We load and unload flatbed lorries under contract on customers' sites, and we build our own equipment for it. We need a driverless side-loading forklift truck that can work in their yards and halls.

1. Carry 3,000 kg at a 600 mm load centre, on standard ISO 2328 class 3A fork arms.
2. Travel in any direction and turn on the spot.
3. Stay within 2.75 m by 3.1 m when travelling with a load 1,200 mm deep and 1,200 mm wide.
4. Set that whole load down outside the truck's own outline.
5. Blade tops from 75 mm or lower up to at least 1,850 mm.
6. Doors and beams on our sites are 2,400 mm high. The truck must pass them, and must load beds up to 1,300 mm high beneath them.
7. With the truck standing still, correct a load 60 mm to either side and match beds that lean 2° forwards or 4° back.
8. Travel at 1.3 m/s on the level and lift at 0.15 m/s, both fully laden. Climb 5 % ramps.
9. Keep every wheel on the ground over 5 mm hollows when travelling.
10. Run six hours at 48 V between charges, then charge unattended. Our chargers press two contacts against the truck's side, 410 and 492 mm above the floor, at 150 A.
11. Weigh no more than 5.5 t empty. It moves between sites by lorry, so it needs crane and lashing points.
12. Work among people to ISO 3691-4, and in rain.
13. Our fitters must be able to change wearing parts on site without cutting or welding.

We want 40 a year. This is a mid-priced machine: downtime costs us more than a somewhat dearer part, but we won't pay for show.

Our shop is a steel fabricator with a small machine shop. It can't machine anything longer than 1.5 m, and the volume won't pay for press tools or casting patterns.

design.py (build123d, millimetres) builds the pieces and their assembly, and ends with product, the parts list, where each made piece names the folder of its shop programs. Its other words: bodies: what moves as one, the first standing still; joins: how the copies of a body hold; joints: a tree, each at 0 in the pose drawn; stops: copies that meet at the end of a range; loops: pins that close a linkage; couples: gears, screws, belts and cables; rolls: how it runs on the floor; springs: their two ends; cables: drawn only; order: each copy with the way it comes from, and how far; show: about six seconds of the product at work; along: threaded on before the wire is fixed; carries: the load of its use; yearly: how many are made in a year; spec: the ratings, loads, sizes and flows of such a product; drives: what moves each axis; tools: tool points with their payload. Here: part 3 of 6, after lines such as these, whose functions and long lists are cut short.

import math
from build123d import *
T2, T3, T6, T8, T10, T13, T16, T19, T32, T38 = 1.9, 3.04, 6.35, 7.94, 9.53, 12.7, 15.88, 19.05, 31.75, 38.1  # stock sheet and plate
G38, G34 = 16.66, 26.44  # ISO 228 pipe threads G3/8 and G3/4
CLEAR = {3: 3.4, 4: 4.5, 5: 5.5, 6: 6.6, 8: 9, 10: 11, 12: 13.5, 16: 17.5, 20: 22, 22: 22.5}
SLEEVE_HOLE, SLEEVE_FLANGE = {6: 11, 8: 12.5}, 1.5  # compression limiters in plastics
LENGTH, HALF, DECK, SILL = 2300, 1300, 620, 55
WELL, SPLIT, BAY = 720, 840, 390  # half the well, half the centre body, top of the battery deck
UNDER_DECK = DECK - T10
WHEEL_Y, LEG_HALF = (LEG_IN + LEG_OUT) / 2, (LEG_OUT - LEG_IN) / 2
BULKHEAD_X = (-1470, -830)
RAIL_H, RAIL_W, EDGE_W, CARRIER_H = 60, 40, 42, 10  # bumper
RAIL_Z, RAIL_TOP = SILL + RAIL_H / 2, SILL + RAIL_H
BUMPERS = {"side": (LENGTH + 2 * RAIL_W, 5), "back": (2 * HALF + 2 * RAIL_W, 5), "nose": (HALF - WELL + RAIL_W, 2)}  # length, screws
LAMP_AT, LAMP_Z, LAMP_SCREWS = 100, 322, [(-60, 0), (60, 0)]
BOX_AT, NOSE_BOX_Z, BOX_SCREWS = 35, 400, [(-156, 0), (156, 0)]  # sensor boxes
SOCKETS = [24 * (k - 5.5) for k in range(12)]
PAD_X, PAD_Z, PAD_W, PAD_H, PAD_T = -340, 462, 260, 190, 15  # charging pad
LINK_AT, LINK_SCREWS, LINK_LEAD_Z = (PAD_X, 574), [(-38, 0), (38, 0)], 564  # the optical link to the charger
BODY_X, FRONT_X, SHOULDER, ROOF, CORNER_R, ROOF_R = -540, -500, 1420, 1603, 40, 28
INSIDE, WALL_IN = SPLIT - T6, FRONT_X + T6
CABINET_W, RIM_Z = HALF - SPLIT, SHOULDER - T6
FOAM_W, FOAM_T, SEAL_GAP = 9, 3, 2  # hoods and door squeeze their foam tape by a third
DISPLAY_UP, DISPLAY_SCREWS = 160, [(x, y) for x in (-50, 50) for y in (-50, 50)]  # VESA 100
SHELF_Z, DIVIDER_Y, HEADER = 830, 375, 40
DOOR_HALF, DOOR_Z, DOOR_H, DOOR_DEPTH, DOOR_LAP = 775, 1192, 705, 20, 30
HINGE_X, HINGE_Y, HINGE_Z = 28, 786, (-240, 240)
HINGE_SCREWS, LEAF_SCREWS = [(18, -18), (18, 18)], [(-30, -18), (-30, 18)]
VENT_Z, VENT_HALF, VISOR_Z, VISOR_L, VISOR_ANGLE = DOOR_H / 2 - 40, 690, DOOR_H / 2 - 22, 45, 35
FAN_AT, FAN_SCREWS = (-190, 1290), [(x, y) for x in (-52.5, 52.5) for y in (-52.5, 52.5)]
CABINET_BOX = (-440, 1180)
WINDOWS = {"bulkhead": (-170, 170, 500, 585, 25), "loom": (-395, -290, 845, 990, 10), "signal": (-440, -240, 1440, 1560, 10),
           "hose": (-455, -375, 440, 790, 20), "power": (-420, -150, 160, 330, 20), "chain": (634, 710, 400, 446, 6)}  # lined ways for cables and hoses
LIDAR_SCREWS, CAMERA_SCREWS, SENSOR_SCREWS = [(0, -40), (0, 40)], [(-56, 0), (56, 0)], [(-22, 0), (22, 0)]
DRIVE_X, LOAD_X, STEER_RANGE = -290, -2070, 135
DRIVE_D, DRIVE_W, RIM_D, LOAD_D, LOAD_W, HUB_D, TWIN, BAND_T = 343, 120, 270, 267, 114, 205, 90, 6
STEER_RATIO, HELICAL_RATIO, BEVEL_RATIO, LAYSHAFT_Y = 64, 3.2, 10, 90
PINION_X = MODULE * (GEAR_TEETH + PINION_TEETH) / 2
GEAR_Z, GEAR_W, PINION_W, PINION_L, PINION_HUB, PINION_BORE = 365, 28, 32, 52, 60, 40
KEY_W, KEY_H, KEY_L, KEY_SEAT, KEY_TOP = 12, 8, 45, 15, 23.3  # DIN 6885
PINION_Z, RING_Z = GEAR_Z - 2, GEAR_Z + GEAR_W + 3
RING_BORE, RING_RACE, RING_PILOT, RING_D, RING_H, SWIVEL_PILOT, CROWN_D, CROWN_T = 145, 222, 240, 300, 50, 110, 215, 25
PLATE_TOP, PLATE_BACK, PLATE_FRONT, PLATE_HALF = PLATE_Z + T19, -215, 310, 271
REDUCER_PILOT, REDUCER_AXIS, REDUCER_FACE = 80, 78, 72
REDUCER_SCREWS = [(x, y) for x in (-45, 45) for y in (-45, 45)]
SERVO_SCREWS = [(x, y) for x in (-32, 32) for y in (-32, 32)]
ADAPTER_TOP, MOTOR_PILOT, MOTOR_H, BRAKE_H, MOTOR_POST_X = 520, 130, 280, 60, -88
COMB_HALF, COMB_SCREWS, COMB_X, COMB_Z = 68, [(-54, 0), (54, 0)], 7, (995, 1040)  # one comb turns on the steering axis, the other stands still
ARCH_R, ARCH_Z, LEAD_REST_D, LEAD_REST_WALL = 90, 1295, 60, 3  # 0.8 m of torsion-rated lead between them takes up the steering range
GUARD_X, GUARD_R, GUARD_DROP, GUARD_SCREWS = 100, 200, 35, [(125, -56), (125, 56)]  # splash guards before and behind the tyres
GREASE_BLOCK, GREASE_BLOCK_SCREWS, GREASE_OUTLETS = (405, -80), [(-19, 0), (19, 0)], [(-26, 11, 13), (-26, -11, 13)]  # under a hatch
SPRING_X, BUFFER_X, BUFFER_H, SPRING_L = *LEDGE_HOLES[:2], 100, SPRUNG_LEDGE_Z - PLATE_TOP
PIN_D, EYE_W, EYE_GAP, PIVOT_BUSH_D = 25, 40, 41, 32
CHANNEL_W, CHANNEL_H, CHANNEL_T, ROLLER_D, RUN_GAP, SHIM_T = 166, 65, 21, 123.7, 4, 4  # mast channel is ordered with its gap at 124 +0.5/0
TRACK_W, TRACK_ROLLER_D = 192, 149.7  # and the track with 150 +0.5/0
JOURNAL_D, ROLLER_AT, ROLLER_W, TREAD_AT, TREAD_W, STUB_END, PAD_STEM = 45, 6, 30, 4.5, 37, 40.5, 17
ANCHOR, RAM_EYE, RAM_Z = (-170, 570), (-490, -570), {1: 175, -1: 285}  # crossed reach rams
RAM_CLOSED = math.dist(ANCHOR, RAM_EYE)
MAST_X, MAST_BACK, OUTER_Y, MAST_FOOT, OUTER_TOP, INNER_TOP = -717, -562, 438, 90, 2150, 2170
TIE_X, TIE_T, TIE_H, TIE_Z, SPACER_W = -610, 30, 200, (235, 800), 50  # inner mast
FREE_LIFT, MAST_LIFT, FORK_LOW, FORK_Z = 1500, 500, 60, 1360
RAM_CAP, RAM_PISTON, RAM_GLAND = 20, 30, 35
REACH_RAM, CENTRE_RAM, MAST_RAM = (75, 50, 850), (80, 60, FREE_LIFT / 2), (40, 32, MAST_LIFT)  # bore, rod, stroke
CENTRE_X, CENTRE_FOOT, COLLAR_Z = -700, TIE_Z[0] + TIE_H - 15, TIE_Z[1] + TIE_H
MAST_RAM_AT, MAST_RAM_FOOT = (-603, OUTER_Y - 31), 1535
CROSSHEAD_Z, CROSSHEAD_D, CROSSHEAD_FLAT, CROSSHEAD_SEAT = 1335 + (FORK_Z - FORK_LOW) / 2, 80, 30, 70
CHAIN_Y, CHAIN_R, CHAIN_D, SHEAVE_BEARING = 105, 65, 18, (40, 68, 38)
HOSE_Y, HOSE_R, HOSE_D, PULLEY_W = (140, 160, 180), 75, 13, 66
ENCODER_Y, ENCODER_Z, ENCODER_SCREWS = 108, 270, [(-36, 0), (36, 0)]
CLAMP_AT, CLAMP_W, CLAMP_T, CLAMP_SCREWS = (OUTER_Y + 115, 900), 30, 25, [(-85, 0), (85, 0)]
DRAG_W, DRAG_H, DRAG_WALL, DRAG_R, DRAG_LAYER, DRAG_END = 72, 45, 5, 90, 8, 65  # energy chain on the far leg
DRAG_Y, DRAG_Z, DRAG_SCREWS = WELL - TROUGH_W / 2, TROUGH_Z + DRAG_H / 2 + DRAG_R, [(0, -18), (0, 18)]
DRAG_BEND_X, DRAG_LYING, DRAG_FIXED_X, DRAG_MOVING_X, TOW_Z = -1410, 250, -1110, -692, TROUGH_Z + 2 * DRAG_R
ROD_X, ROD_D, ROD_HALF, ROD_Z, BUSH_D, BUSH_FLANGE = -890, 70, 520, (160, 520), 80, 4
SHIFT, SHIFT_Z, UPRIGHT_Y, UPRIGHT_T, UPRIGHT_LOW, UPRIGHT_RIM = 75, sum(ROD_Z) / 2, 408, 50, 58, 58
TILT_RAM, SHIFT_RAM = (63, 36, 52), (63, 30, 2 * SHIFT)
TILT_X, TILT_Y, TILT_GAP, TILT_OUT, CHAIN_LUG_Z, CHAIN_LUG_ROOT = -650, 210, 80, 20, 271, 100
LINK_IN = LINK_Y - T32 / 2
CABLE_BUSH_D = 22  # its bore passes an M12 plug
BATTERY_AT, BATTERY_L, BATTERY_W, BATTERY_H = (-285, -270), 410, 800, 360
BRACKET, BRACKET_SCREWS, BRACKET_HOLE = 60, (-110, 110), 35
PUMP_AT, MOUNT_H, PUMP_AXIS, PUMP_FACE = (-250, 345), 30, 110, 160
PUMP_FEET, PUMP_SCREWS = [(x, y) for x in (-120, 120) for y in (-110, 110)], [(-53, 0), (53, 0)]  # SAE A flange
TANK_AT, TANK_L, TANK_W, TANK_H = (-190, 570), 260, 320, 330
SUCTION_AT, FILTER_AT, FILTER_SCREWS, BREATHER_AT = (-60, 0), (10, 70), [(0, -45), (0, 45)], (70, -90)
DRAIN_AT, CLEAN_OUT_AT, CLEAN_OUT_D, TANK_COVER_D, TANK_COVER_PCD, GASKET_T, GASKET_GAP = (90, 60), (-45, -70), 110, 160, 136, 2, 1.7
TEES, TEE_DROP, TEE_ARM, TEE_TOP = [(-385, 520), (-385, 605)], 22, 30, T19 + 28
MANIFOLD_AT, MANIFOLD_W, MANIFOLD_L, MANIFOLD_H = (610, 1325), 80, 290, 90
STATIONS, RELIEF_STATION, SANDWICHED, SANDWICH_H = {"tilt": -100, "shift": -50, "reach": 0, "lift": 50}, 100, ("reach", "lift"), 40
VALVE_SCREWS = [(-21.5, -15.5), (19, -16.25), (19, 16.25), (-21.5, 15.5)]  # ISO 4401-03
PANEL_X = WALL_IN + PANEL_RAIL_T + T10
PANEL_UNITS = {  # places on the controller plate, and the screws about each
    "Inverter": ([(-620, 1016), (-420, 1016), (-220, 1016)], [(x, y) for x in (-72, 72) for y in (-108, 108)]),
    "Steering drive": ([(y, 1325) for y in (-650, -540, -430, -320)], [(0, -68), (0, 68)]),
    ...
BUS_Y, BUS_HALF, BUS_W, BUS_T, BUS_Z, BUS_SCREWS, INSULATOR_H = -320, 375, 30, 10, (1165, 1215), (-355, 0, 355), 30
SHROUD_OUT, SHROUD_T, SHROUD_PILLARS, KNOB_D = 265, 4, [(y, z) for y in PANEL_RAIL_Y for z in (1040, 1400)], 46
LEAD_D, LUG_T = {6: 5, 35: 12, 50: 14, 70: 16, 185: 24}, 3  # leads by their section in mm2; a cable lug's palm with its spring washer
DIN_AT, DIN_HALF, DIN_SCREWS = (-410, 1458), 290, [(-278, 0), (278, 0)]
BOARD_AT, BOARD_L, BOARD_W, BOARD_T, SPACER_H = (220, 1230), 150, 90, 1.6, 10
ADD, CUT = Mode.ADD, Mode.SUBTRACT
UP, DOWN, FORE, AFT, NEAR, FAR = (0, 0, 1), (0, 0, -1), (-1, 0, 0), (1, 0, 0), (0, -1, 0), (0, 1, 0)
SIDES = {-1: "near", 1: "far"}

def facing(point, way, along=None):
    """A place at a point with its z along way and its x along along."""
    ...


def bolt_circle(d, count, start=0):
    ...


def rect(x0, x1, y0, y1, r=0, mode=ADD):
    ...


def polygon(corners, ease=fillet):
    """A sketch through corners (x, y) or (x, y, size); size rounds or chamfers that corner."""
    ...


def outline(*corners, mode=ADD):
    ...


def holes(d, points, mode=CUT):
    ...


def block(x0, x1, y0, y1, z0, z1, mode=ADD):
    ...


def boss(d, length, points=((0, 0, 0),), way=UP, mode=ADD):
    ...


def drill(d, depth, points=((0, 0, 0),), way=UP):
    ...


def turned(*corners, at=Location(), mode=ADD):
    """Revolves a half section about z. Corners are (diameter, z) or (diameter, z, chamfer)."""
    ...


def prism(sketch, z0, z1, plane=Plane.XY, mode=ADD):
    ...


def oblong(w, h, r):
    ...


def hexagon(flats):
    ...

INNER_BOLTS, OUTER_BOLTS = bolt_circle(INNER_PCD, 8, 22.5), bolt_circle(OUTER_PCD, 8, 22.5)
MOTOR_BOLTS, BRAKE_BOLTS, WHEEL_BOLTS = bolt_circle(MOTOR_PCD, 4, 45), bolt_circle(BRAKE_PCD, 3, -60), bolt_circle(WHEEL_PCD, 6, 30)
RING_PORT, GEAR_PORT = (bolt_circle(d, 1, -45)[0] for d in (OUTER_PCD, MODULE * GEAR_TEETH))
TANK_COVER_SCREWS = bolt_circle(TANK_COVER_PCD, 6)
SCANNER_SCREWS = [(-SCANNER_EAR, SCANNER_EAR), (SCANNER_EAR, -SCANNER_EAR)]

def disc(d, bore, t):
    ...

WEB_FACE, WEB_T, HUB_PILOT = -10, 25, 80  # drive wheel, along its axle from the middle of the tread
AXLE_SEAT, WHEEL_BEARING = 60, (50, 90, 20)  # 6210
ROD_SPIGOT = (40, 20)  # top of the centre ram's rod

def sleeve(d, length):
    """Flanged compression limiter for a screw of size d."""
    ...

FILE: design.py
def make_pad_sleeve():
    return sleeve(8, PAD_T)


def make_guide_sleeve():
    return sleeve(8, CLAMP_T)


def make_dowel():
    with BuildPart() as part:
        turned((0, 0), (8, 0, 0.8), (8, 24, 0.8), (0, 24))
    return part.part


def make_lashing_eye():
    with BuildPart() as part:
        turned((0, -36), (24, -36, 2), (24, 0), (54, 0), (54, 30, 5), (0, 30))
        prism(hexagon(36), 30, 45)
        with Locations((-42, 0, 15)):
            Torus(32, 9)
    return part.part


def make_grease_nipple():
    with BuildPart() as part:
        turned((0, -5.5), (6, -5.5, 0.5), (6, 3), (4.5, 3), (4.5, 6), (6.5, 7), (6.5, 8), (4, 10), (0, 10))
        prism(hexagon(7), 0, 3)
    return part.part


def ring(bore, d, width):
    with BuildPart() as part:
        turned((bore, 0, 0.8), (d, 0, 0.8), (d, width, 0.8), (bore, width, 0.8))
    return part.part


# ---------------------------------------------------------------- bought units of the wheel modules
def make_slewing_outer_ring():
    race, middle = RING_RACE + 0.2, RING_H / 2
    with BuildPart() as part:
        turned((race, 5), (RING_D, 5, 1), (RING_D, RING_H, 1), (RING_PILOT - 0.05, RING_H), (RING_PILOT - 0.05, RING_H + 4, 1), (race, RING_H + 4), (race, middle + 8), (race + 16, middle), (race, middle - 8))
        drill(12, 26, [(x, y, RING_H) for x, y in OUTER_BOLTS], DOWN)
        drill(6, 10, [(*RING_PORT, RING_H)], DOWN)  # grease port
    return part.part


def make_slewing_inner_ring():
    middle = RING_H / 2
    with BuildPart() as part:
        turned((RING_BORE, 0, 1), (RING_RACE, 0, 1), (RING_RACE, middle - 8), (RING_RACE + 16, middle), (RING_RACE, middle + 8), (RING_RACE, RING_H - 5, 1), (RING_BORE, RING_H - 5, 1))
        drill(CLEAR[12], RING_H, INNER_BOLTS)
    return part.part


SHAFT_END, SHAFT_SHOULDER = PINION_Z + 1 - PLATE_TOP, PINION_Z + PINION_L - PLATE_TOP


def make_steering_reducer():
    nose = SHAFT_SHOULDER + 3
    with BuildPart() as part:
        turned((0, nose), (REDUCER_PILOT - 0.04, nose, 1), (REDUCER_PILOT - 0.04, 0), (96, 0), (96, 40), (0, 40))
        prism(oblong(110, 110, 8), 0, 12)
        block(-40, REDUCER_FACE, -36, 36, 40, REDUCER_AXIS + 38)
        block(REDUCER_FACE - 12, REDUCER_FACE, -42, 42, REDUCER_AXIS - 42, REDUCER_AXIS + 42)
        turned((0, nose), (50.06, nose), (50.06, 13.9), (72, 13.9), (72, 36.1), (25.06, 36.1), (25.06, 54), (58, 54), (58, 67), (0, 67), mode=CUT)
        turned((0, 3), (0, -61), (22.06, -61), (22.06, -20.1), (38, -20.1), (38, -7.9), (22.06, -7.9), (22.06, -3.5), (70, -3.5), (70, 3), at=facing((REDUCER_FACE, 0, REDUCER_AXIS), AFT), mode=CUT)
        drill(CLEAR[8], 12, REDUCER_SCREWS)
        drill(6, 12, [(REDUCER_FACE, u, REDUCER_AXIS + v) for u, v in SERVO_SCREWS], FORE)
    return part.part


def make_reducer_output():
    with BuildPart() as part:
        turned((0, SHAFT_END), (PINION_BORE - 0.02, SHAFT_END, 1), (PINION_BORE - 0.02, SHAFT_SHOULDER), (50, SHAFT_SHOULDER), (50, 14), (70, 14), (70, 36), (25, 36), (25, 55), (56, 55), (56, 66, 3), (0, 66))
        block(KEY_SEAT, PINION_BORE, -KEY_W / 2, KEY_W / 2, SHAFT_END + 3, SHAFT_END + 3 + KEY_L, CUT)
        drill(8, 19, [(0, 0, SHAFT_END)])
    return part.part


def make_reducer_input():
    with BuildPart() as part:
        turned((0, -60), (22, -60, 3), (22, -20), (37, -20), (37, -8), (16, -8), (16, -32), (0, -32))
    return part.part


def make_pinion_key():
    with BuildPart() as part:
        block(0, KEY_H, -KEY_W / 2, KEY_W / 2, 0, KEY_L)
    return part.part


SERVO_PLUGS = [(58, 0, 146), (58, 0, 172)]  # motor cable, and the safe channel of the encoder


def make_steering_motor():
    with BuildPart() as part:
        prism(oblong(80, 80, 6), 10, 130)
        drill(20, 120, [(1.06 * x, 1.06 * y, 10) for x, y in SERVO_SCREWS])
        prism(oblong(84, 84, 6), 0, 10)
        boss(69.96, 3, way=DOWN)
        turned((0, 130), (74, 130), (74, 190, 4), (0, 190))  # brake and encoder
        boss(22, 30, SERVO_PLUGS, FORE)
        turned((0, -3), (16.06, -3), (16.06, 21.9), (46, 21.9), (46, 112.1), (16.06, 112.1), (16.06, 171), (0, 171), mode=CUT)
        drill(CLEAR[6], 10, SERVO_SCREWS)
    return part.part


def make_steering_rotor():
    with BuildPart() as part:
        turned((0, -30), (16, -30, 1), (16, 22), (45, 22), (45, 112), (16, 112), (16, 170), (0, 170))
    return part.part


def make_home_switch():
    with BuildPart() as part:
        turned((0, GEAR_Z + 3 - PLATE_TOP), (18, GEAR_Z + 3 - PLATE_TOP, 1), (18, 4), (12, 4), (12, 20), (0, 20))
        prism(hexagon(24), 0, 4)
    return part.part


BANJO_MOUTH = (20, 0, GREASE_OUTLETS[0][2])


def banjo(foot):
    """A swivel elbow for a grease line, from its seat up past the module plate's top."""
    boss(12, 20 - foot, [(0, 0, foot)])
    prism(hexagon(10), 20, 25)
    boss(9, BANJO_MOUTH[0], [BANJO_MOUTH], FORE)


RING_FACE = RING_Z + RING_H - PLATE_TOP


def make_ring_elbow():
    with BuildPart() as part:
        banjo(RING_FACE)
        turned((0, RING_FACE - 7), (6, RING_FACE - 7, 0.5), (6, RING_FACE), (0, RING_FACE))
    return part.part


def make_gear_nozzle():  # lays grease on the teeth while the wheel is steered to and fro
    tip = GEAR_Z + GEAR_W + 2 - PLATE_TOP
    with BuildPart() as part:
        banjo(0)
        turned((4, tip), (6, tip, 0.5), (6, -10), (8, -10, 0.5), (8, 0), (4, 0))
    return part.part


def make_grease_block():
    with BuildPart() as part:
        housing((50, 44), (24, 44, 24), GREASE_BLOCK_SCREWS)
        boss(9, 15, GREASE_OUTLETS, AFT)
        drill(6, 8, [(0, y, 24) for _, y, _ in GREASE_OUTLETS], DOWN)
    return part.part


def make_guard_spacer():
    with BuildPart() as part:
        prism(hexagon(13), 0, GUARD_DROP)
        turned((0, -12), (8, -12, 0.5), (8, 0), (0, 0))
        drill(8, 14, [(0, 0, GUARD_DROP)], DOWN)
    return part.part


GEARBOX_TOP = GEAR_Z - DRIVE_D / 2  # above the axle
GEARBOX_BOLTS = [(x, y) for x, y in INNER_BOLTS if y < LAYSHAFT_Y / 2]
LAYSHAFT = [(0, 96.5), (26, 96.5), (26, GEARBOX_TOP - 16), (134, GEARBOX_TOP - 16), (134, GEARBOX_TOP - 6), (0, GEARBOX_TOP - 6)]


def make_wheel_gearbox():
    axle = facing((0, 0, 0), FAR)
    with BuildPart() as part:
        prism(polygon([(-85, GEARBOX_TOP - 6, 10), (-135, -112, 95), (135, -112, 95), (85, GEARBOX_TOP - 6, 10)]), -135, -66, Plane.XZ)
        turned((0, 10), (150, 10, 4), (190, 66), (0, 66), at=axle)
        turned((0, 135), (210, 135), (210, 147, 3), (150, 147), (110, 170, 5), (0, 170), at=axle)
        boss(16, 20, [(x, 135, z) for x, z in bolt_circle(184, 8, 22.5)], FAR)
        turned((0, GEARBOX_TOP - 19), (CROWN_D, GEARBOX_TOP - 19, 1), (CROWN_D, GEARBOX_TOP, 1), (SWIVEL_PILOT - 0.05, GEARBOX_TOP), (SWIVEL_PILOT - 0.05, GEARBOX_TOP + 8, 1), (70, GEARBOX_TOP + 8), (70, GEARBOX_TOP + 50, 2), (0, GEARBOX_TOP + 50))
        boss(146, 16, [(0, LAYSHAFT_Y, GEARBOX_TOP - 19)])
        turned(*((d + 0.1 * bool(d), z + 0.1 * end) for (d, z), end in zip(LAYSHAFT, (-1, -1, -1, -1, 1, 1))), at=Pos(0, LAYSHAFT_Y, 0), mode=CUT)
        turned((0, 10), (70.1, 10), (70.1, 84.9), (196, 84.9), (196, 110.1), (50.1, 110.1), (50.1, 156), (0, 156), at=axle, mode=CUT)
        drill(45.1, 66, [(0, 0, GEARBOX_TOP - 15.1)])
        drill(58.2, 12.2, [(0, 0, GEARBOX_TOP + 19.9)])
        drill(12, 19, [(x, y, GEARBOX_TOP) for x, y in GEARBOX_BOLTS], DOWN)
    return part.part


def make_gearbox_hub():
    with BuildPart() as part:
        turned((0, WEB_FACE - 20), (HUB_PILOT - 0.05, WEB_FACE - 20, 1), (HUB_PILOT - 0.05, WEB_FACE), (150, WEB_FACE, 1), (150, 8, 1), (70, 8), (70, 85), (192, 85), (192, 110, 12), (50, 110), (50, 155), (0, 155))
        drill(12, 18, [(x, y, WEB_FACE) for x, y in WHEEL_BOLTS])
    return part.part


def make_gearbox_layshaft():
    with BuildPart() as part:
        turned(*LAYSHAFT)
    return part.part


def make_gearbox_input():
    top = GEAR_Z - ADAPTER_TOP
    with BuildPart() as part:
        turned((0, top - 15), (45, top - 15), (45, top + 20), (58, top + 20), (58, top + 32), (45, top + 32), (45, -15, 1), (28, -15, 1), (28, -60), (0, -60))
        block(0, 17.3, -4, 4, -60, -15, CUT)
    return part.part


MOTOR_POSTS = [(MOTOR_POST_X, y, MOTOR_H + 25) for y in (-24, 0, 24)]


def make_traction_motor():
    with BuildPart() as part:
        turned((0, -5), (MOTOR_PILOT - 0.05, -5, 1), (MOTOR_PILOT - 0.05, 0), (270, 0, 1), (270, 15, 1), (196, 15), (196, MOTOR_H - 30), (212, MOTOR_H - 30), (212, MOTOR_H, 3), (0, MOTOR_H))
        with Locations((0, 0, MOTOR_H / 2)), PolarLocations(100, 24, 7.5):
            Box(14, 5, MOTOR_H - 80)
        boss(14, 25, MOTOR_POSTS, DOWN)
        turned((0, -5), (30.06, -5), (30.06, 49.9), (121, 49.9), (121, 230.1), (30.06, 230.1), (30.06, MOTOR_H), (0, MOTOR_H), mode=CUT)
        drill(CLEAR[10], 15, MOTOR_BOLTS)
        drill(8, 16, [(x, y, MOTOR_H) for x, y in BRAKE_BOLTS], DOWN)
    return part.part


def make_traction_rotor():
    with BuildPart() as part:
        turned((0, -58), (28, -58, 1), (28, -12), (30, -12), (30, 50), (120, 50), (120, 230), (30, 230), (30, MOTOR_H + 30, 1), (12, MOTOR_H + 30), (12, MOTOR_H + BRAKE_H + 20), (0, MOTOR_H + BRAKE_H + 20))
        block(0, 17, -4, 4, -54, -18)  # keys
        block(0, 18, -4, 4, MOTOR_H + 6, MOTOR_H + 26)
    return part.part


MOTOR_ENCODER_SCREWS, BRAKE_PLUG = [(0, -36), (0, 36)], (-30, -45, BRAKE_H + 14)


def make_traction_brake():
    with BuildPart() as part:
        turned((40, 0), (142, 0, 1), (142, BRAKE_H, 2), (40, BRAKE_H), (40, 20.2), (112, 20.2), (112, 7.9), (40, 7.9))
        boss(14, 14, [BRAKE_PLUG], DOWN)
        drill(CLEAR[8], BRAKE_H, BRAKE_BOLTS)
        drill(4, 10, [(x, y, BRAKE_H) for x, y in MOTOR_ENCODER_SCREWS], DOWN)
    return part.part


def make_brake_disc():
    with BuildPart() as part:
        turned((30, 8), (110, 8), (110, 20), (30, 20))
        block(0, 18.3, -4, 4, 8, 20, CUT)
    return part.part


def make_traction_encoder():
    with BuildPart() as part:
        turned((12.2, 0), (58, 0), (58, 34, 2), (14, 34), (14, 46), (0, 46), (0, 22), (12.2, 22))
        for _, y in MOTOR_ENCODER_SCREWS:
            block(-7, 7, 0.7 * y, 1.2 * y, 0, 3)
        drill(CLEAR[4], 3, MOTOR_ENCODER_SCREWS)
    return part.part


def tyre(d, bore, width):
    with BuildPart() as part:
        turned((bore + 2 * BAND_T, -width / 2), (d, -width / 2, 5), (d, width / 2, 5), (bore + 2 * BAND_T, width / 2))
    return part.part


def tyre_band(seat, width):
    bore = seat - 0.1
    with BuildPart() as part:
        turned((bore, -width / 2, 1), (seat + 2 * BAND_T, -width / 2), (seat + 2 * BAND_T, width / 2), (bore, width / 2, 1))
    return part.part


def make_drive_tyre_band():
    return tyre_band(RIM_D, DRIVE_W)


def make_load_tyre_band():
    return tyre_band(HUB_D, LOAD_W)


def make_drive_tyre():
    return tyre(DRIVE_D, RIM_D, DRIVE_W)


def make_load_tyre():
    return tyre(LOAD_D, HUB_D, LOAD_W)


def make_wheel_bearing_inner():
    return ring(WHEEL_BEARING[0], 69.95, WHEEL_BEARING[2])


def make_wheel_bearing_outer():
    return ring(70, *WHEEL_BEARING[1:])


def make_axle_locknut():
    with BuildPart() as part:
        turned((45, 0), (65, 0, 2), (65, 10, 0.5), (45, 10))
        with PolarLocations(32.5, 4):
            Box(5, 6, 30, mode=CUT)
    return part.part


def make_die_spring():
    return disc(63, 38, SPRING_L)


def make_bump_buffer():
    with BuildPart() as part:
        turned((0, -25), (16, -25, 1), (16, 0), (50, 0), (40, BUFFER_H, 3), (0, BUFFER_H))
    return part.part


# ---------------------------------------------------------------- rams, rollers and hydraulics
def make_roller_inner():
    return ring(JOURNAL_D, 71.95, ROLLER_W)


def roller_tread(d):
    near, far = TREAD_AT - ROLLER_AT, TREAD_AT - ROLLER_AT + TREAD_W
    with BuildPart() as part:
        turned((72, near, 0.8), (d, near, 0.8), (d, far, 0.8), (72, far, 0.8))
    return part.part


def make_roller_outer():
    return roller_tread(ROLLER_D)


def make_track_roller_inner():
    return make_roller_inner()


def make_track_roller_outer():
    return roller_tread(TRACK_ROLLER_D)


def make_pad_shim():  # the fitter picks 1 to 7 mm of rings, for 0.5 of play at the narrowest place of track or mast
    return disc(28, 20.2, SHIM_T)


def make_sheave_bearing_inner():
    return ring(SHEAVE_BEARING[0], 53.95, SHEAVE_BEARING[2])


def make_sheave_bearing_outer():
    return ring(54, *SHEAVE_BEARING[1:])


def barrel_d(ram):
    return {40: 50, 63: 75, 75: 88, 80: 95}[ram[0]]


def barrel(ram, start=0):
    bore, rod, stroke = ram
    gland = start + RAM_CAP + RAM_PISTON + stroke
    turned((0, start), (barrel_d(ram), start, 2), (barrel_d(ram), gland + RAM_GLAND, 2), (rod + 0.1, gland + RAM_GLAND), (rod + 0.1, gland), (bore, gland), (bore, start + RAM_CAP), (0, start + RAM_CAP))


def piston_rod(ram, start, end):
    bore, rod, _ = ram
    z = start + RAM_CAP
    turned((0, z), (bore - 0.1, z), (bore - 0.1, z + RAM_PISTON), (rod, z + RAM_PISTON), (rod, end), (0, end))


def eye(d, bore, width, z, way):
    place, mouth = facing((0, 0, z), way), [(bore, width / 2 - 1), (bore + 2, width / 2), (bore + 2, width), (0, width)]
    with Locations(place):
        Cylinder(d / 2, width)
    turned(*mouth, *((u, -v) for u, v in mouth[::-1]), at=place, mode=CUT)


REACH_START, REACH_PORTS = 60, [(56, 0, 95), (56, 0, 150)]
TILT_START, TILT_PORTS = 24, [(50, 0, 45), (50, 0, 112)]
CENTRE_PORTS, MAST_RAM_PORT = [(62, 0, 230), (62, 0, 120)], (29, 0, INNER_TOP - MAST_RAM_FOOT - 34)
SHIFT_PORT = 50


def make_reach_barrel():
    with BuildPart() as part:
        barrel(REACH_RAM, REACH_START)
        block(-EYE_W / 2, EYE_W / 2, -22, 22, 0, REACH_START)
        eye(56, PIN_D + 0.05, EYE_W, 0, AFT)
        for x, _, z in REACH_PORTS:
            block(40, x + 11, -12, 12, z - 14, z + 14)
        boss(12, REACH_RAM[2] - 40, [(48, 0, REACH_PORTS[1][2])])  # pipe to the rod end
    return part.part


def make_reach_rod():
    with BuildPart() as part:
        piston_rod(REACH_RAM, REACH_START + 4, RAM_CLOSED - REACH_START)
        block(-EYE_W / 2, EYE_W / 2, -22, 22, RAM_CLOSED - REACH_START, RAM_CLOSED)
        eye(56, PIN_D + 0.05, EYE_W, RAM_CLOSED, AFT)
    return part.part


def make_centre_barrel():
    with BuildPart() as part:
        barrel(CENTRE_RAM)
        turned((0, -14), (24.8, -14, 1), (24.8, 0), (0, 0))
        boss(28, 18, CENTRE_PORTS, FORE)
    return part.part


ROD_TOP = CROSSHEAD_Z - CROSSHEAD_FLAT - CENTRE_FOOT

def make_centre_rod():
    d, length = ROD_SPIGOT
    with BuildPart() as part:
        piston_rod(CENTRE_RAM, (FORK_Z - FORK_LOW) / 2, ROD_TOP)
        turned((0, ROD_TOP), (d - 0.2, ROD_TOP), (d - 0.2, ROD_TOP + length, 1), (0, ROD_TOP + length))
        drill(12, 26, [(0, 0, ROD_TOP + length)], DOWN)
    return part.part


def make_mast_barrel():
    with BuildPart() as part:
        barrel(MAST_RAM)
        drill(12, 17)
    return part.part


def make_mast_rod():
    with BuildPart() as part:
        piston_rod(MAST_RAM, 0, INNER_TOP - MAST_RAM_FOOT)
        boss(18, 20, [MAST_RAM_PORT], FORE)
        drill(12, 20, [(0, 0, INNER_TOP - MAST_RAM_FOOT)], DOWN)
    return part.part


def make_tilt_barrel():
    with BuildPart() as part:
        barrel(TILT_RAM, TILT_START)
        block(-20, 20, -28, 28, 0, TILT_START)
        eye(46, PIN_D + 0.05, TILT_GAP - 1, 0, FAR)
        boss(22, 16, TILT_PORTS, FORE)
    return part.part


def make_tilt_rod():
    with BuildPart() as part:
        piston_rod(TILT_RAM, TILT_START + TILT_OUT, TILT_X - ROD_X - 40)
        eye(102, ROD_D + 0.05, EYE_W, TILT_X - ROD_X, FAR)
    return part.part


def make_shift_barrel():
    bore, rod, stroke = SHIFT_RAM
    half = [(barrel_d(SHIFT_RAM), LINK_IN), (44.9, LINK_IN), (44.9, LINK_IN + T32, 1), (rod + 0.1, LINK_IN + T32), (rod + 0.1, (stroke + RAM_PISTON) / 2), (bore, (stroke + RAM_PISTON) / 2)]
    with BuildPart() as part:
        turned(*half, *((c[0], -c[1], *c[2:]) for c in half[::-1]))
        boss(22, 16, [(SHIFT_PORT, 0, side * HOSE_Y[1]) for side in SIDES], FORE)
    return part.part


SHIFT_ROD_HALF = UPRIGHT_Y - UPRIGHT_T / 2


def make_shift_rod():
    with BuildPart() as part:
        Cylinder(SHIFT_RAM[1] / 2, 2 * SHIFT_ROD_HALF)
        Cylinder((SHIFT_RAM[0] - 0.1) / 2, RAM_PISTON)
        for side in SIDES:
            drill(12, 26, [(0, 0, side * SHIFT_ROD_HALF)], (0, 0, -side))
    return part.part


ANCHOR_H = 70


def make_chain_anchor():
    with BuildPart() as part:
        turned((0, -48), (20, -48, 1.5), (20, 28), (0, 28))
        block(-11, 11, -15, 15, 28, ANCHOR_H)
        boss(7, 36, [(0, -18, ANCHOR_H - 12)], FAR)
    return part.part


PUMP_POSTS = [(x, -110, PUMP_AXIS + 135) for x in (-30, 0, 30)]


def make_pump_motor():
    with BuildPart() as part:
        turned((0, -PUMP_FACE), (190, -PUMP_FACE, 10), (190, PUMP_FACE, 5), (82.6, PUMP_FACE), (82.6, PUMP_FACE - 8), (0, PUMP_FACE - 8), at=facing((0, 0, PUMP_AXIS), FAR))
        prism(oblong(280, 260, 15), 0, 8)
        block(-60, 60, -130, 130, 8, 45)
        block(-50, 50, -140, -80, PUMP_AXIS + 70, PUMP_AXIS + 110)
        boss(14, 25, PUMP_POSTS, DOWN)
        drill(CLEAR[10], 8, PUMP_FEET)
        drill(10, 22, [(x, PUMP_FACE, PUMP_AXIS) for x, _ in PUMP_SCREWS], NEAR)
    return part.part


PUMP_INLET, PUMP_OUTLET = (0, -75, 65), (-62, -25, 65)


def make_gear_pump():
    with BuildPart() as part:
        prism(oblong(132, 96, 40), 0, 12)
        prism(oblong(84, 110, 25), 12, 115)
        boss(82.55, 6, way=DOWN)
        boss(36, 30, [PUMP_INLET], FAR)
        boss(26, 25, [PUMP_OUTLET], AFT)
        drill(CLEAR[10], 12, PUMP_SCREWS)
    return part.part


def make_rubber_mount():
    with BuildPart() as part:
        turned((0, -15), (10, -15, 1), (10, 0), (40, 0), (36, MOUNT_H / 2), (40, MOUNT_H), (10, MOUNT_H), (10, MOUNT_H - 14), (0, MOUNT_H - 14))
    return part.part


COIL_X, COIL_TOP = 62, 72


def make_valve():
    with BuildPart() as part:
        block(-34, 34, -23, 23, 0, 42)
        boss(44, 200, [(-100, 0, 24)], AFT)
        block(-34, 34, -23, 23, 42, 50, CUT)
        for side in SIDES:
            block(side * COIL_X - 14, side * COIL_X + 14, -14, 14, 40, COIL_TOP)
        drill(CLEAR[5], 42, VALVE_SCREWS)
    return part.part


def sandwich_valve():
    """An ISO 4401-03 stacking plate with a cartridge at each end."""
    block(-60, 60, -23, 23, 0, SANDWICH_H)
    prism(hexagon(24), -78, 78, Plane((0, 0, SANDWICH_H / 2), FAR, AFT))
    drill(CLEAR[5], SANDWICH_H, VALVE_SCREWS)


def make_reach_relief_valve():
    with BuildPart() as part:
        sandwich_valve()
    return part.part


PRESSURE_PLUG, SEAT_COIL_PLUG = (120, 0, SANDWICH_H / 2), (-122, 0, 62)


def seat_coil():
    """The solenoid of a seat valve on the -x cartridge, with its plug."""
    x, _, top = SEAT_COIL_PLUG
    boss(36, 62, [(-78, 0, SANDWICH_H / 2)], FORE)
    block(x - 14, x + 14, -14, 14, SANDWICH_H / 2, top)


def make_lift_holding_valve():  # with its coil on and the pump at rest, the load sinks through the lift valve to the tank
    with BuildPart() as part:
        sandwich_valve()
        seat_coil()
        boss(20, 45, [PRESSURE_PLUG], FORE)
        boss(24, 14, [(-140, 0, SANDWICH_H / 2)], FORE)  # lowers the load by hand
    return part.part


def make_unloading_valve():  # joins the two galleries until its coil is on, and then above 180 bar
    with BuildPart() as part:
        sandwich_valve()
        seat_coil()
    return part.part


FITTING_H = 28


def make_hose_fitting():
    with BuildPart() as part:
        turned((0, -11), (G38, -11, 1), (G38, 0), (18, 0), (18, FITTING_H, 1), (0, FITTING_H))
        prism(hexagon(22), 0, 10)
        drill(10, FITTING_H + 11, [(0, 0, -11)])
    return part.part


COCK_L = 85


def cock(thread, flats, bore):
    """A ball valve with a stud end, a wing handle and a hose stem."""
    turned((0, -T10), (thread, -T10, 1), (thread, 0), (flats - 6, 0), (flats - 6, COCK_L, 1), (0, COCK_L))
    prism(hexagon(flats), 0, 55)
    block(-5, 5, 0, flats / 2 + 8, 30, 40)
    block(-4, 4, flats / 2 + 8, flats / 2 + 14, 15, 55)
    drill(bore, COCK_L + T10, [(0, 0, -T10)])


def make_suction_fitting():
    with BuildPart() as part:
        cock(G34, 32, 19)
        turned((19, -T10), (23, -T10), (23, -70, 1), (19, -70))  # strainer, clear of the tank's floor
    return part.part


def make_drain_cock():
    with BuildPart() as part:
        cock(G38, 22, 10)
    return part.part


def make_port_plug():
    with BuildPart() as part:
        turned((0, -11), (G38, -11, 1), (G38, 0), (21, 0), (21, 4, 0.5), (0, 4))
        prism(hexagon(8), -3, 4, mode=CUT)
    return part.part


def make_bulkhead_union():  # ISO 8434-1; its two lower ends feed the two reach rams
    with BuildPart() as part:
        turned((0, -TEE_DROP - 10), (19, -TEE_DROP - 10, 2), (19, 0), (16, 0), (16, TEE_TOP, 1), (0, TEE_TOP))
        prism(hexagon(24), -8, 0)
        boss(16, 2 * TEE_ARM, [(-TEE_ARM, 0, -TEE_DROP)], AFT)
        drill(8, 2 * TEE_ARM, [(-TEE_ARM, 0, -TEE_DROP)], AFT)
        drill(7, TEE_TOP + TEE_DROP, [(0, 0, -TEE_DROP)])
    return part.part


def make_bulkhead_nut():
    with BuildPart() as part:
        prism(hexagon(22), 0, 6)
        drill(16, 6)
    return part.part


FILTER_PORT = (-52, 0, 35)


def make_return_filter():
    with BuildPart() as part:
        turned((0, -200), (62, -200, 5), (62, 0), (72, 0), (72, 60, 5), (0, 60))
        prism(oblong(74, 112, 30), 0, 10)
        boss(28, 25, [FILTER_PORT], AFT)
        drill(CLEAR[8], 10, FILTER_SCREWS)
    return part.part


def make_breather():
    with BuildPart() as part:
        turned((0, -180), (5, -180), (5, -12), (G34, -12, 1), (G34, 0), (36, 0), (36, 14), (58, 14), (58, 48, 5), (0, 48))
    return part.part


def make_tank_gasket():
    with BuildPart() as part:
        add(disc(TANK_COVER_D, CLEAN_OUT_D, GASKET_T))
        drill(CLEAR[6], GASKET_T, TANK_COVER_SCREWS)
    return part.part


def make_energy_chain_bend():
    with BuildPart() as part:
        with BuildSketch(Plane.YZ) as section:
            rect(-DRAG_W / 2, DRAG_W / 2, -DRAG_R - DRAG_H / 2, DRAG_H / 2 - DRAG_R, DRAG_WALL + 1)
            offset(amount=-DRAG_WALL, mode=CUT)
        revolve(axis=Axis.Y, revolution_arc=180)
        extrude(section.sketch, DRAG_LYING, dir=AFT)
    return part.part


def energy_chain_end():
    with BuildPart() as part:
        block(-DRAG_END / 2, DRAG_END / 2, -DRAG_W / 2, DRAG_W / 2, 0, DRAG_H)
        chamfer(part.edges().filter_by(Axis.X), 2)
        block(-DRAG_END / 2, DRAG_END / 2, DRAG_WALL - DRAG_W / 2, DRAG_W / 2 - DRAG_WALL, 3, DRAG_H, CUT)
        drill(CLEAR[5], 3, DRAG_SCREWS)
    return part.part


def make_energy_chain_fixed_end():
    return energy_chain_end()


def make_energy_chain_moving_end():
    return energy_chain_end()


# ---------------------------------------------------------------- electrics, sensors and door gear
PLUG_Z, PLUG_SCREWS = 305, [(-62, 0), (62, 0)]


def make_battery():
    with BuildPart() as part:
        prism(oblong(BATTERY_L, BATTERY_W, 6), 0, BATTERY_H)
        for y in (-280, 280):  # handles
            block(BATTERY_L / 2, BATTERY_L / 2 + 40, y - 70, y + 70, 240, 254)
            block(BATTERY_L / 2, BATTERY_L / 2 + 28, y - 58, y + 58, 240, 254, CUT)
        drill(10, 18, [(BATTERY_L / 2, y / 2, BRACKET_HOLE) for y in BRACKET_SCREWS], FORE)
        drill(5, 12, [(x, BATTERY_W / 2, PLUG_Z) for x, _ in PLUG_SCREWS], NEAR)
    return part.part


def housing(base, body, screws, foot=4):
    """A case on a flat foot with M5 clearance holes."""
    prism(oblong(*base, 4), 0, foot)
    prism(oblong(*body[:2], 4), foot, body[2])
    drill(CLEAR[5], foot, screws)


def make_battery_plug():
    with BuildPart() as part:
        housing((140, 60), (104, 60, 50), PLUG_SCREWS)
    return part.part


DC_POSTS, PHASE_POSTS = [(-30, 60, 90), (30, 60, 90)], [(x, -70, 86) for x in (-40, 0, 40)]


def make_inverter():
    with BuildPart() as part:
        housing((165, 232), (130, 200, 70), PANEL_UNITS["Inverter"][1], 8)
        boss(16, 20, DC_POSTS + PHASE_POSTS, DOWN)
        block(-35, 35, -14, 14, 70, 88)
        block(20, 40, 22, DC_POSTS[1][1], 70, 80)  # its own fuse
    return part.part


def make_steering_drive():
    with BuildPart() as part:
        housing((90, 150), (90, 120, 50), PANEL_UNITS["Steering drive"][1])
        for y in (-40, 40):
            block(-22, 22, y - 8, y + 8, 50, 62)
    return part.part


def make_converter():
    with BuildPart() as part:
        housing((110, 150), (110, 120, 55), PANEL_UNITS["Converter"][1])
        with Locations((0, 0, 55)), GridLocations(14, 0, 7, 1):
            Box(7, 120, 16, mode=CUT)
    return part.part


def make_computer():
    with BuildPart() as part:
        housing((256, 140), (220, 140, 65), PANEL_UNITS["Computer"][1])
        with Locations((0, 0, 65)), GridLocations(16, 0, 13, 1):
            Box(9, 140, 24, mode=CUT)
    return part.part


def make_contactor():
    with BuildPart() as part:
        housing((100, 56), (64, 56, 85), PANEL_UNITS["Contactor"][1])
        boss(10, 20, [(-18, 0, 85), (18, 0, 85)])
    return part.part


def make_charge_contactor():
    return make_contactor()


def make_fuse():
    with BuildPart() as part:
        housing((40, 132), (40, 96, 35), PANEL_UNITS["Fuse"][1])
        boss(10, 20, [(0, -30, 35), (0, 30, 35)])
    return part.part


def make_charge_fuse():
    return make_fuse()


FUSE_FEED, FUSE_WAYS = (-55, -12, 50), [(26 * k - 39, 12, 50) for k in range(4)]


def make_fuse_block():
    with BuildPart() as part:
        housing((170, 50), (136, 50, 40), PANEL_UNITS["Fuse block"][1])
        boss(10, 10, [FUSE_FEED, *FUSE_WAYS], DOWN)
    return part.part


def make_control_fuse():
    with BuildPart() as part:
        housing((28, 90), (28, 60, 25), PANEL_UNITS["Control fuse"][1])
        boss(8, 12, [(0, -15, 25), (0, 15, 25)])
    return part.part


def lug_mouth(section, screw):
    """Where the lead leaves a cable lug."""
    return screw + 1.5 + LEAD_D[section] / 2, 0, LEAD_D[section] + 10


def make_cable_lug(section, screw):
    d, (x, _, height) = LEAD_D[section], lug_mouth(section, screw)
    half = max(screw, d / 2) + 0.5
    with BuildPart() as part:
        with BuildSketch():
            rect(-half, x + half, -half, half, half - 1)
            Circle(screw / 2 + 0.2, mode=CUT)
        extrude(amount=LUG_T)
        boss(d, height, [(x, 0)])
    return part.part


def make_isolator():
    with BuildPart() as part:
        housing((100, 110), (66, 110, 60), PANEL_UNITS["Isolator"][1])
        turned((0, 60), (16, 60), (16, SHROUD_OUT - 6), (KNOB_D, SHROUD_OUT - 6), (KNOB_D, SHROUD_OUT + 30, 5), (0, SHROUD_OUT + 30))
        boss(10, 20, [(0, -42, 60), (0, 42, 60)])
    return part.part


def make_horn():
    with BuildPart() as part:
        housing((110, 30), (60, 30, 10), PANEL_UNITS["Horn"][1])
        turned((0, 10), (60, 10), (78, 50), (70, 50), (30, 30), (0, 30))
    return part.part


def make_bus_insulator():
    with BuildPart() as part:
        prism(hexagon(30), 0, INSULATOR_H)
        boss(8, 9, way=DOWN)
        drill(8, 13, [(0, 0, INSULATOR_H)], DOWN)
    return part.part


def make_din_rail():  # EN 60715, 35 x 7.5
    half = [(13.5, 0), (13.5, 6.5), (17.5, 6.5), (17.5, 7.5), (12.5, 7.5), (12.5, 1)]
    with BuildPart() as part:
        prism(polygon(half + [(-x, y) for x, y in half[::-1]]), -DIN_HALF, DIN_HALF, Plane.YZ)
        drill(CLEAR[5], 1, DIN_SCREWS)
    return part.part


def rail_unit(width, height, depth):
    """A case that clips over the rail's lips"""
    half = [(height / 2, depth), (height / 2, 4), (17.8, 4), (16.9, 6.4), (17.6, 6.4), (17.6, 7.5)]
    with BuildPart() as part:
        prism(polygon(half + [(-x, y) for x, y in half[::-1]]), -width / 2, width / 2, Plane.YZ)
    return part.part


def make_terminal_strip():
    return rail_unit(200, 56, 50)


def make_motion_monitor():
    return rail_unit(70, 96, 95)


def make_safety_controller():
    return rail_unit(135, 96, 120)


def make_ethernet_switch():
    return rail_unit(100, 96, 95)


def make_board_spacer():
    with BuildPart() as part:
        prism(hexagon(5.5), 0, SPACER_H)
        boss(3, 6, way=DOWN)
        drill(3, 7, [(0, 0, SPACER_H)], DOWN)
    return part.part


def make_fan():
    with BuildPart() as part:
        prism(oblong(120, 120, 6), 0, 25)
        drill(114, 25)
        boss(46, 25)
        with Locations((0, 0, 12.5)), PolarLocations(39, 7):
            Box(38, 26, 1.5, rotation=(40, 0, 0))
        drill(CLEAR[4], 25, FAN_SCREWS)
    return part.part


def make_fan_filter():
    with BuildPart() as part:
        with BuildSketch():
            RectangleRounded(124, 124, 6)
            with GridLocations(0, 10, 1, 9):
                Rectangle(108, 7, mode=CUT)
            holes(CLEAR[4], FAN_SCREWS)
        extrude(amount=10)
    return part.part


def make_door_filter():
    with BuildPart() as part:
        block(-VENT_HALF, VENT_HALF, -22, 22, 0, 10)
    return part.part


SOCKET_TOP = 32


def make_sensor_box():
    with BuildPart() as part:
        housing((330, 32), (292, 32, 22), BOX_SCREWS)
        boss(15, SOCKET_TOP, [(x, 0) for x in SOCKETS])
    return part.part


def draw_wire(height):
    """Draw-wire encoder; the wire leaves along +y at that height"""
    with BuildPart() as part:
        housing((86, 56), (54, 56, 104), ENCODER_SCREWS)
        boss(10, WIRE_NOZZLE, [(0, 0, height)], FAR)
    return part.part


WIRE_NOZZLE, REACH_WIRE_Z = 38, 28


def make_reach_encoder():
    return draw_wire(REACH_WIRE_Z)


def make_height_encoder():
    return draw_wire(TIE_X - CENTRE_X)


def make_safety_scanner():
    with BuildPart() as part:
        turned((0, 0), (86, 0), (86, 45, 3), (64, 45), (80, 82), (84, 82), (84, 92, 3), (0, 92))
        with Locations(Rot(0, 0, 45)):
            block(-46, 0, -30, 30, 0, 42)
            block(-6, 6, -54, 54, 0, 6)
        drill(CLEAR[5], 6, SCANNER_SCREWS)
    return part.part


def make_lidar():
    with BuildPart() as part:
        housing((65, 94), (65, 65, 30), LIDAR_SCREWS, 6)
        boss(54, 30, [(0, 0, 30)])
        fillet(part.edges().sort_by(Axis.Z)[-1], 16)
    return part.part


def make_camera():
    with BuildPart() as part:
        housing((126, 34), (96, 34, 48), CAMERA_SCREWS)
        boss(20, 2, [(x, 17, 28) for x in (-30, 0, 30)], FAR)
    return part.part


def make_load_sensor():
    with BuildPart() as part:
        housing((58, 30), (28, 30, 44), SENSOR_SCREWS)
        boss(16, 3, [(0, 15, 30)], FAR)
    return part.part


def make_docking_link():
    with BuildPart() as part:
        housing((90, 30), (62, 30, 20), LINK_SCREWS)
        boss(18, 2, [(x, 0, 20) for x in (-18, 18)])
    return part.part


def make_antenna():
    with BuildPart() as part:
        turned((0, -14), (22, -14, 1), (22, 0), (30, 0), (30, 12), (14, 20), (10, 90, 2), (0, 90))
    return part.part


def lamp():
    with BuildPart() as part:
        prism(oblong(140, 50, 10), 0, 14)
        fillet(part.edges().group_by(Axis.Z)[-1], 3)
        drill(CLEAR[5], 4, LAMP_SCREWS)
        drill(10, 10, [(x, y, 4) for x, y in LAMP_SCREWS])
    return part.part


def make_corner_lamp():
    return lamp()


def make_turn_lamp():
    return lamp()


BUTTON_DEPTH = 36


def make_stop_button():
    with BuildPart() as part:
        turned((0, -BUTTON_DEPTH), (19, -BUTTON_DEPTH), (19, -14), (22, -14), (22, 0), (60, 0), (60, 3), (30, 3), (30, 20), (42, 20), (42, 34, 5), (0, 34))
    return part.part


def make_key_switch():
    with BuildPart() as part:
        turned((0, -BUTTON_DEPTH), (19, -BUTTON_DEPTH), (19, -14), (22, -14), (22, 0), (30, 0), (30, 12, 2), (0, 12))
        prism(oblong(3, 22, 1), 12, 34)
    return part.part


def band(bounds, wall, z0, z1):
    with BuildPart() as part:
        with BuildSketch(Plane.XY.offset(z0)):
            rect(*bounds)
            offset(amount=-wall, mode=CUT)
        extrude(amount=z1 - z0)
    return part.part


def make_hood_seal():
    return band((BODY_X / 2, -BODY_X / 2, -CABINET_W, -1, CORNER_R), FOAM_W, 0, FOAM_T)


def make_door_seal():
    half_w, half_h = DOOR_HALF + 3.5, DOOR_H / 2 + 3.5
    return band((-half_w, half_w, -half_h, half_h, 12), FOAM_W, 0, FOAM_T)


def liner(window):  # keeps cables and hoses off the cut edge
    return band(WINDOWS[window], 2, -10, 10)


def make_bulkhead_liner():
    return liner("bulkhead")


def make_loom_liner():
    return liner("loom")


def make_signal_liner():
    return liner("signal")


def make_hose_liner():
    return liner("hose")


def make_power_liner():
    return liner("power")


def make_chain_liner():
    return liner("chain")


def make_cable_bush():
    d = CABLE_BUSH_D
    with BuildPart() as part:
        turned((d - 4, 1.5, 0.5), (d + 3, 1.5), (d + 3, 0), (d - 0.1, 0), (d - 0.1, -T6 - 0.1), (d + 0.6, -T6 - 0.1), (d - 1, -T6 - 2.5), (d - 4, -T6 - 2.5, 0.5))
    return part.part


def make_display():
    with BuildPart() as part:
        prism(oblong(270, 190, 10), 0, 18)
        chamfer(part.edges().group_by(Axis.Z)[-1], 3)
        block(-112, 112, -70, 70, 17, 18, CUT)
        drill(4, 9, DISPLAY_SCREWS)
    return part.part


EDGE_NOSE = [(RAIL_H / 2, CARRIER_H), (RAIL_H / 2, EDGE_W, 20), (-RAIL_H / 2, EDGE_W, 20), (-RAIL_H / 2, CARRIER_H)]


def safety_edge(kind):
    foot = [(12.9, CARRIER_H), (12.9, CARRIER_H - 2.1), (13.7, CARRIER_H - 2.1), (12, 5.2)]
    with BuildPart() as part:
        with BuildSketch():
            outline(*EDGE_NOSE, *((-x, y) for x, y in foot), *foot[::-1])
            rect(-24, 24, CARRIER_H + 6, EDGE_W - 5, 10, CUT)
        extrude(amount=BUMPERS[kind][0] / 2, both=True)
    return part.part


def make_side_edge():
    return safety_edge("side")


def make_back_edge():
    return safety_edge("back")


def make_nose_edge():
    return safety_edge("nose")


def make_edge_corner():
    with BuildPart() as part:
        with BuildSketch(Plane.XZ):
            outline((0, RAIL_H / 2), (EDGE_W, RAIL_H / 2, 20), (EDGE_W, -RAIL_H / 2, 20), (0, -RAIL_H / 2))
        revolve(axis=Axis.Z, revolution_arc=90)
    return part.part


def make_hinge_block():
    with BuildPart() as part:
        block(-6, 26, -30, 30, 0, 22)
        boss(16, 60, [(0, -30, HINGE_X)], FAR)
        block(-9, 9, -12, 12, 19, 40, CUT)
        boss(6, 60, [(0, -30, HINGE_X)], FAR)
        drill(CLEAR[5], 22, HINGE_SCREWS)
    return part.part


def make_hinge_leaf():
    with BuildPart() as part:
        block(-42, -10, -28, 28, DOOR_DEPTH, DOOR_DEPTH + 5)
        block(-10, 0, -11.9, 11.9, DOOR_DEPTH + 0.5, DOOR_DEPTH + 5)
        boss(16, 23.8, [(0, -11.9, HINGE_X)], FAR)
        drill(6.1, 24, [(0, -12, HINGE_X)], FAR)
        drill(CLEAR[5], 30, LEAF_SCREWS)
    return part.part


TONGUE_Z = -DOOR_DEPTH - T6 - 0.05


def make_latch_housing():
    with BuildPart() as part:
        turned((14, -18), (22, -18, 1), (22, 0), (30, 0), (30, 5, 2), (18.2, 5), (18.2, 0), (14, 0))
    return part.part


def make_latch_spindle():
    with BuildPart() as part:
        turned((0, TONGUE_Z), (17, TONGUE_Z), (17, -18.1), (13.9, -18.1), (13.9, 0), (18, 0), (18, 7), (0, 7))
        block(-4, 4, -4, 4, TONGUE_Z - 2.8, TONGUE_Z)
        block(-4, 4, -4, 4, 1, 7, CUT)  # for an 8 mm square key
        drill(5, 9, [(0, 0, TONGUE_Z - 2.8)])
    return part.part


# ---------------------------------------------------------------- places, bodies and order of assembly
PLACES, BODIES, STANDARD, LEAD_ENDS = {}, {"chassis": []}, {}, {}
JOINS, GROUPS, JOINTS, STOPS, LOOPS, COUPLES, DRIVES, SPRINGS, WHEELS, CABLES = ([] for _ in range(10))
ORIGIN, OVER = Location(), Rot(180, 0, 0)


def point(place, *local):
    return tuple(round(v, 3) for v in (place * Pos(*local or (0, 0, 0))).position)


def heading(place, way=UP):
    return tuple(round(v, 6) + 0 for v in (place * Pos(*way)).position - place.position)


def spread(place, points, z=0):
    return [place * Pos(x, y, z) for x, y in points]


def mirrored(side):
    """Turns a flat piece over for the near side."""
    return ORIGIN if side > 0 else OVER


def twin(copy, piece):
    """The other part of the same bought unit."""
    return f"{piece}-{copy.rpartition('-')[2]}"


def standard(kind, d, length=None, grade=""):
    code = {"Cap screw": "ISO4762", "Button screw": "ISO7380", "Countersunk screw": "ISO10642", "Set screw": "ISO4026", "Nut": "ISO4032", "Washer": "ISO7089"}[kind]
    size = f"M{d}x{length}" if length else f"M{d}"
    STANDARD[f"{kind} {size}"] = {"bought": f"{code} {size} {grade}".strip()}
    return f"{kind} {size}"


class Kit:
    """A sub-assembly. Each call places copies in its frame and is a step of its order."""

    def __init__(self, name, frame=ORIGIN, body="chassis"):
        self.name, self.frame, self.body, self.steps = name, frame, body, []

    def put(self, piece, *places, way=None, travel=150, body=None, unit=None, **joins):
        """Copies come along way, or along their own z. unit: the other parts of a bought unit, with their bodies."""
        names, steps = [], {}
        for place in places or [ORIGIN]:
            step = steps.setdefault(heading(self.frame, way) if way else heading(self.frame * place), [])
            for part, owner in {piece: body or self.body, **(unit or {})}.items():
                PLACES.setdefault(part, []).append(self.frame * place)
                step.append(f"{part}-{len(PLACES[part])}")
                BODIES.setdefault(owner, []).append(step[-1])
            names.append(f"{piece}-{len(PLACES[piece])}")
        self.steps += [{"put": step, "from": direction, "travel": travel} for direction, step in steps.items()]
        JOINS.extend([name, other, kind] for kind, others in joins.items() for name in names for other in others)
        return names

    def screw(self, d, length, places, kind="Cap screw", body=None, travel=None):
        return self.put(standard(kind, d, length), *places, travel=travel or length + 5, body=body)

    def nut(self, d, places, body=None, travel=20):
        return self.put(standard("Nut", d), *places, travel=travel, body=body)

    def pin(self, piece, centre, gap, travel=None):
        """A clevis pin through two lugs about a centre, with its circlip."""
        self.put(piece, centre * Pos(0, 0, gap / 2 + T16), travel=travel or gap + 2 * T16 + 10)
        self.put("Circlip 25", centre * OVER * Pos(0, 0, gap / 2 + T16 + 0.55), travel=8)

    def comb(self, piece, seat, screws, body=None):
        """A comb with its sleeves and screws."""
        self.put(piece, seat, body=body)
        self.put("Guide sleeve", *spread(seat, screws, CLAMP_T), body=body)
        self.screw(8, 40, spread(seat, screws, CLAMP_T + SLEEVE_FLANGE), body=body)

    def take(self, kit, way=None, travel=None, path=None):
        """Puts in a kit that was built aside."""
        GROUPS.append({"group": kit.name, "steps": kit.steps})
        self.steps.append({"put": ["@" + kit.name], **({"path": path} if path else {"from": heading(self.frame, way), "travel": travel})})


def joint(name, kind, on, place, way=UP, span=None, moves=None, **more):
    JOINTS.append({"name": name, "type": kind, "on": on, "moves": moves or name, "at": point(place), "axis": heading(place, way), **({"range": span} if span else {}), **more})


def drive(name, fixed, moving, rated, peak, speed):
    # The motors have spring-applied brakes; a ram's brake is its holding valve, on the ram or under its directional valve
    # Where two rams share an axis, one is named and the rating is that of the pair
    DRIVES.append({"joint": name, "by": [fixed, twin(fixed, moving)], "rated": rated, "peak": peak, "speed": speed, "brake": True})


MODULES = {(kind, side): Pos(x, side * WHEEL_Y, 0) * Rot(0, 0, turn) for kind, x, turn in (("drive", DRIVE_X, 180), ("load", LOAD_X, 0)) for side in SIDES}
CORNERS = {(end, side): Pos(0 if end > 0 else -LENGTH, side * HALF, 0) * Rot(0, 0, turn) for end, side, turn in ((1, 1, 0), (-1, 1, 90), (-1, -1, 180), (1, -1, 270))}
BUMPER_RUNS = [("back", facing((RAIL_W / 2, 0, RAIL_Z), FAR, UP)),
               *(("side", facing((-LENGTH / 2, side * (HALF + RAIL_W / 2), RAIL_Z), (-side, 0, 0), UP)) for side in SIDES),
               *(("nose", facing((-LENGTH - RAIL_W / 2, side * (WELL + HALF + RAIL_W) / 2, RAIL_Z), (0, side, 0), (0, 0, -side))) for side in SIDES)]
REACH_RAMS = {side: facing((ANCHOR[0], side * ANCHOR[1], RAM_Z[side]), (RAM_EYE[0] - ANCHOR[0], side * (RAM_EYE[1] - ANCHOR[1]), 0), UP) for side in SIDES}
HOODS = {side: Pos(BODY_X / 2, side * SPLIT, SHOULDER) * Rot(0, 0, 90 + 90 * side) for side in SIDES}
CORNER_BOXES = {(end, side): facing((x, side * WHEEL_Y, z), way, (0, -side, 0))
                for end, x, z, way in ((1, -BOX_AT, UNDER_DECK, DOWN), (-1, BULKHEAD_X[0] - T13 / 2, NOSE_BOX_Z, FORE)) for side in SIDES}  # the front ones lie under a hatch
CABINET_BOXES = {side: facing((CABINET_BOX[0], side * SPLIT, CABINET_BOX[1]), (0, side, 0), DOWN) for side in SIDES}
SERVO = facing((PINION_X + REDUCER_FACE, 0, PLATE_TOP + REDUCER_AXIS), AFT)
FIXED_COMB = facing((2 * ARCH_R + COMB_X, 0, COMB_Z[1]), FORE)
CARRIAGE, PANEL, MANIFOLD = Pos(0, 0, FORK_Z), facing((PANEL_X, 0, 0), AFT), facing((WALL_IN, *MANIFOLD_AT), AFT)
PUMP_MOTOR, TANK, BATTERY = Pos(*PUMP_AT, BAY + MOUNT_H), Pos(*TANK_AT, SHELF_Z), Pos(*BATTERY_AT, BAY)
PUMP, TANK_TOP = PUMP_MOTOR * facing((0, PUMP_FACE, PUMP_AXIS), FAR), TANK_H + 2 * T10
LUG_OFFSETS = [hand * (EYE_GAP + T16) / 2 for hand in SIDES]
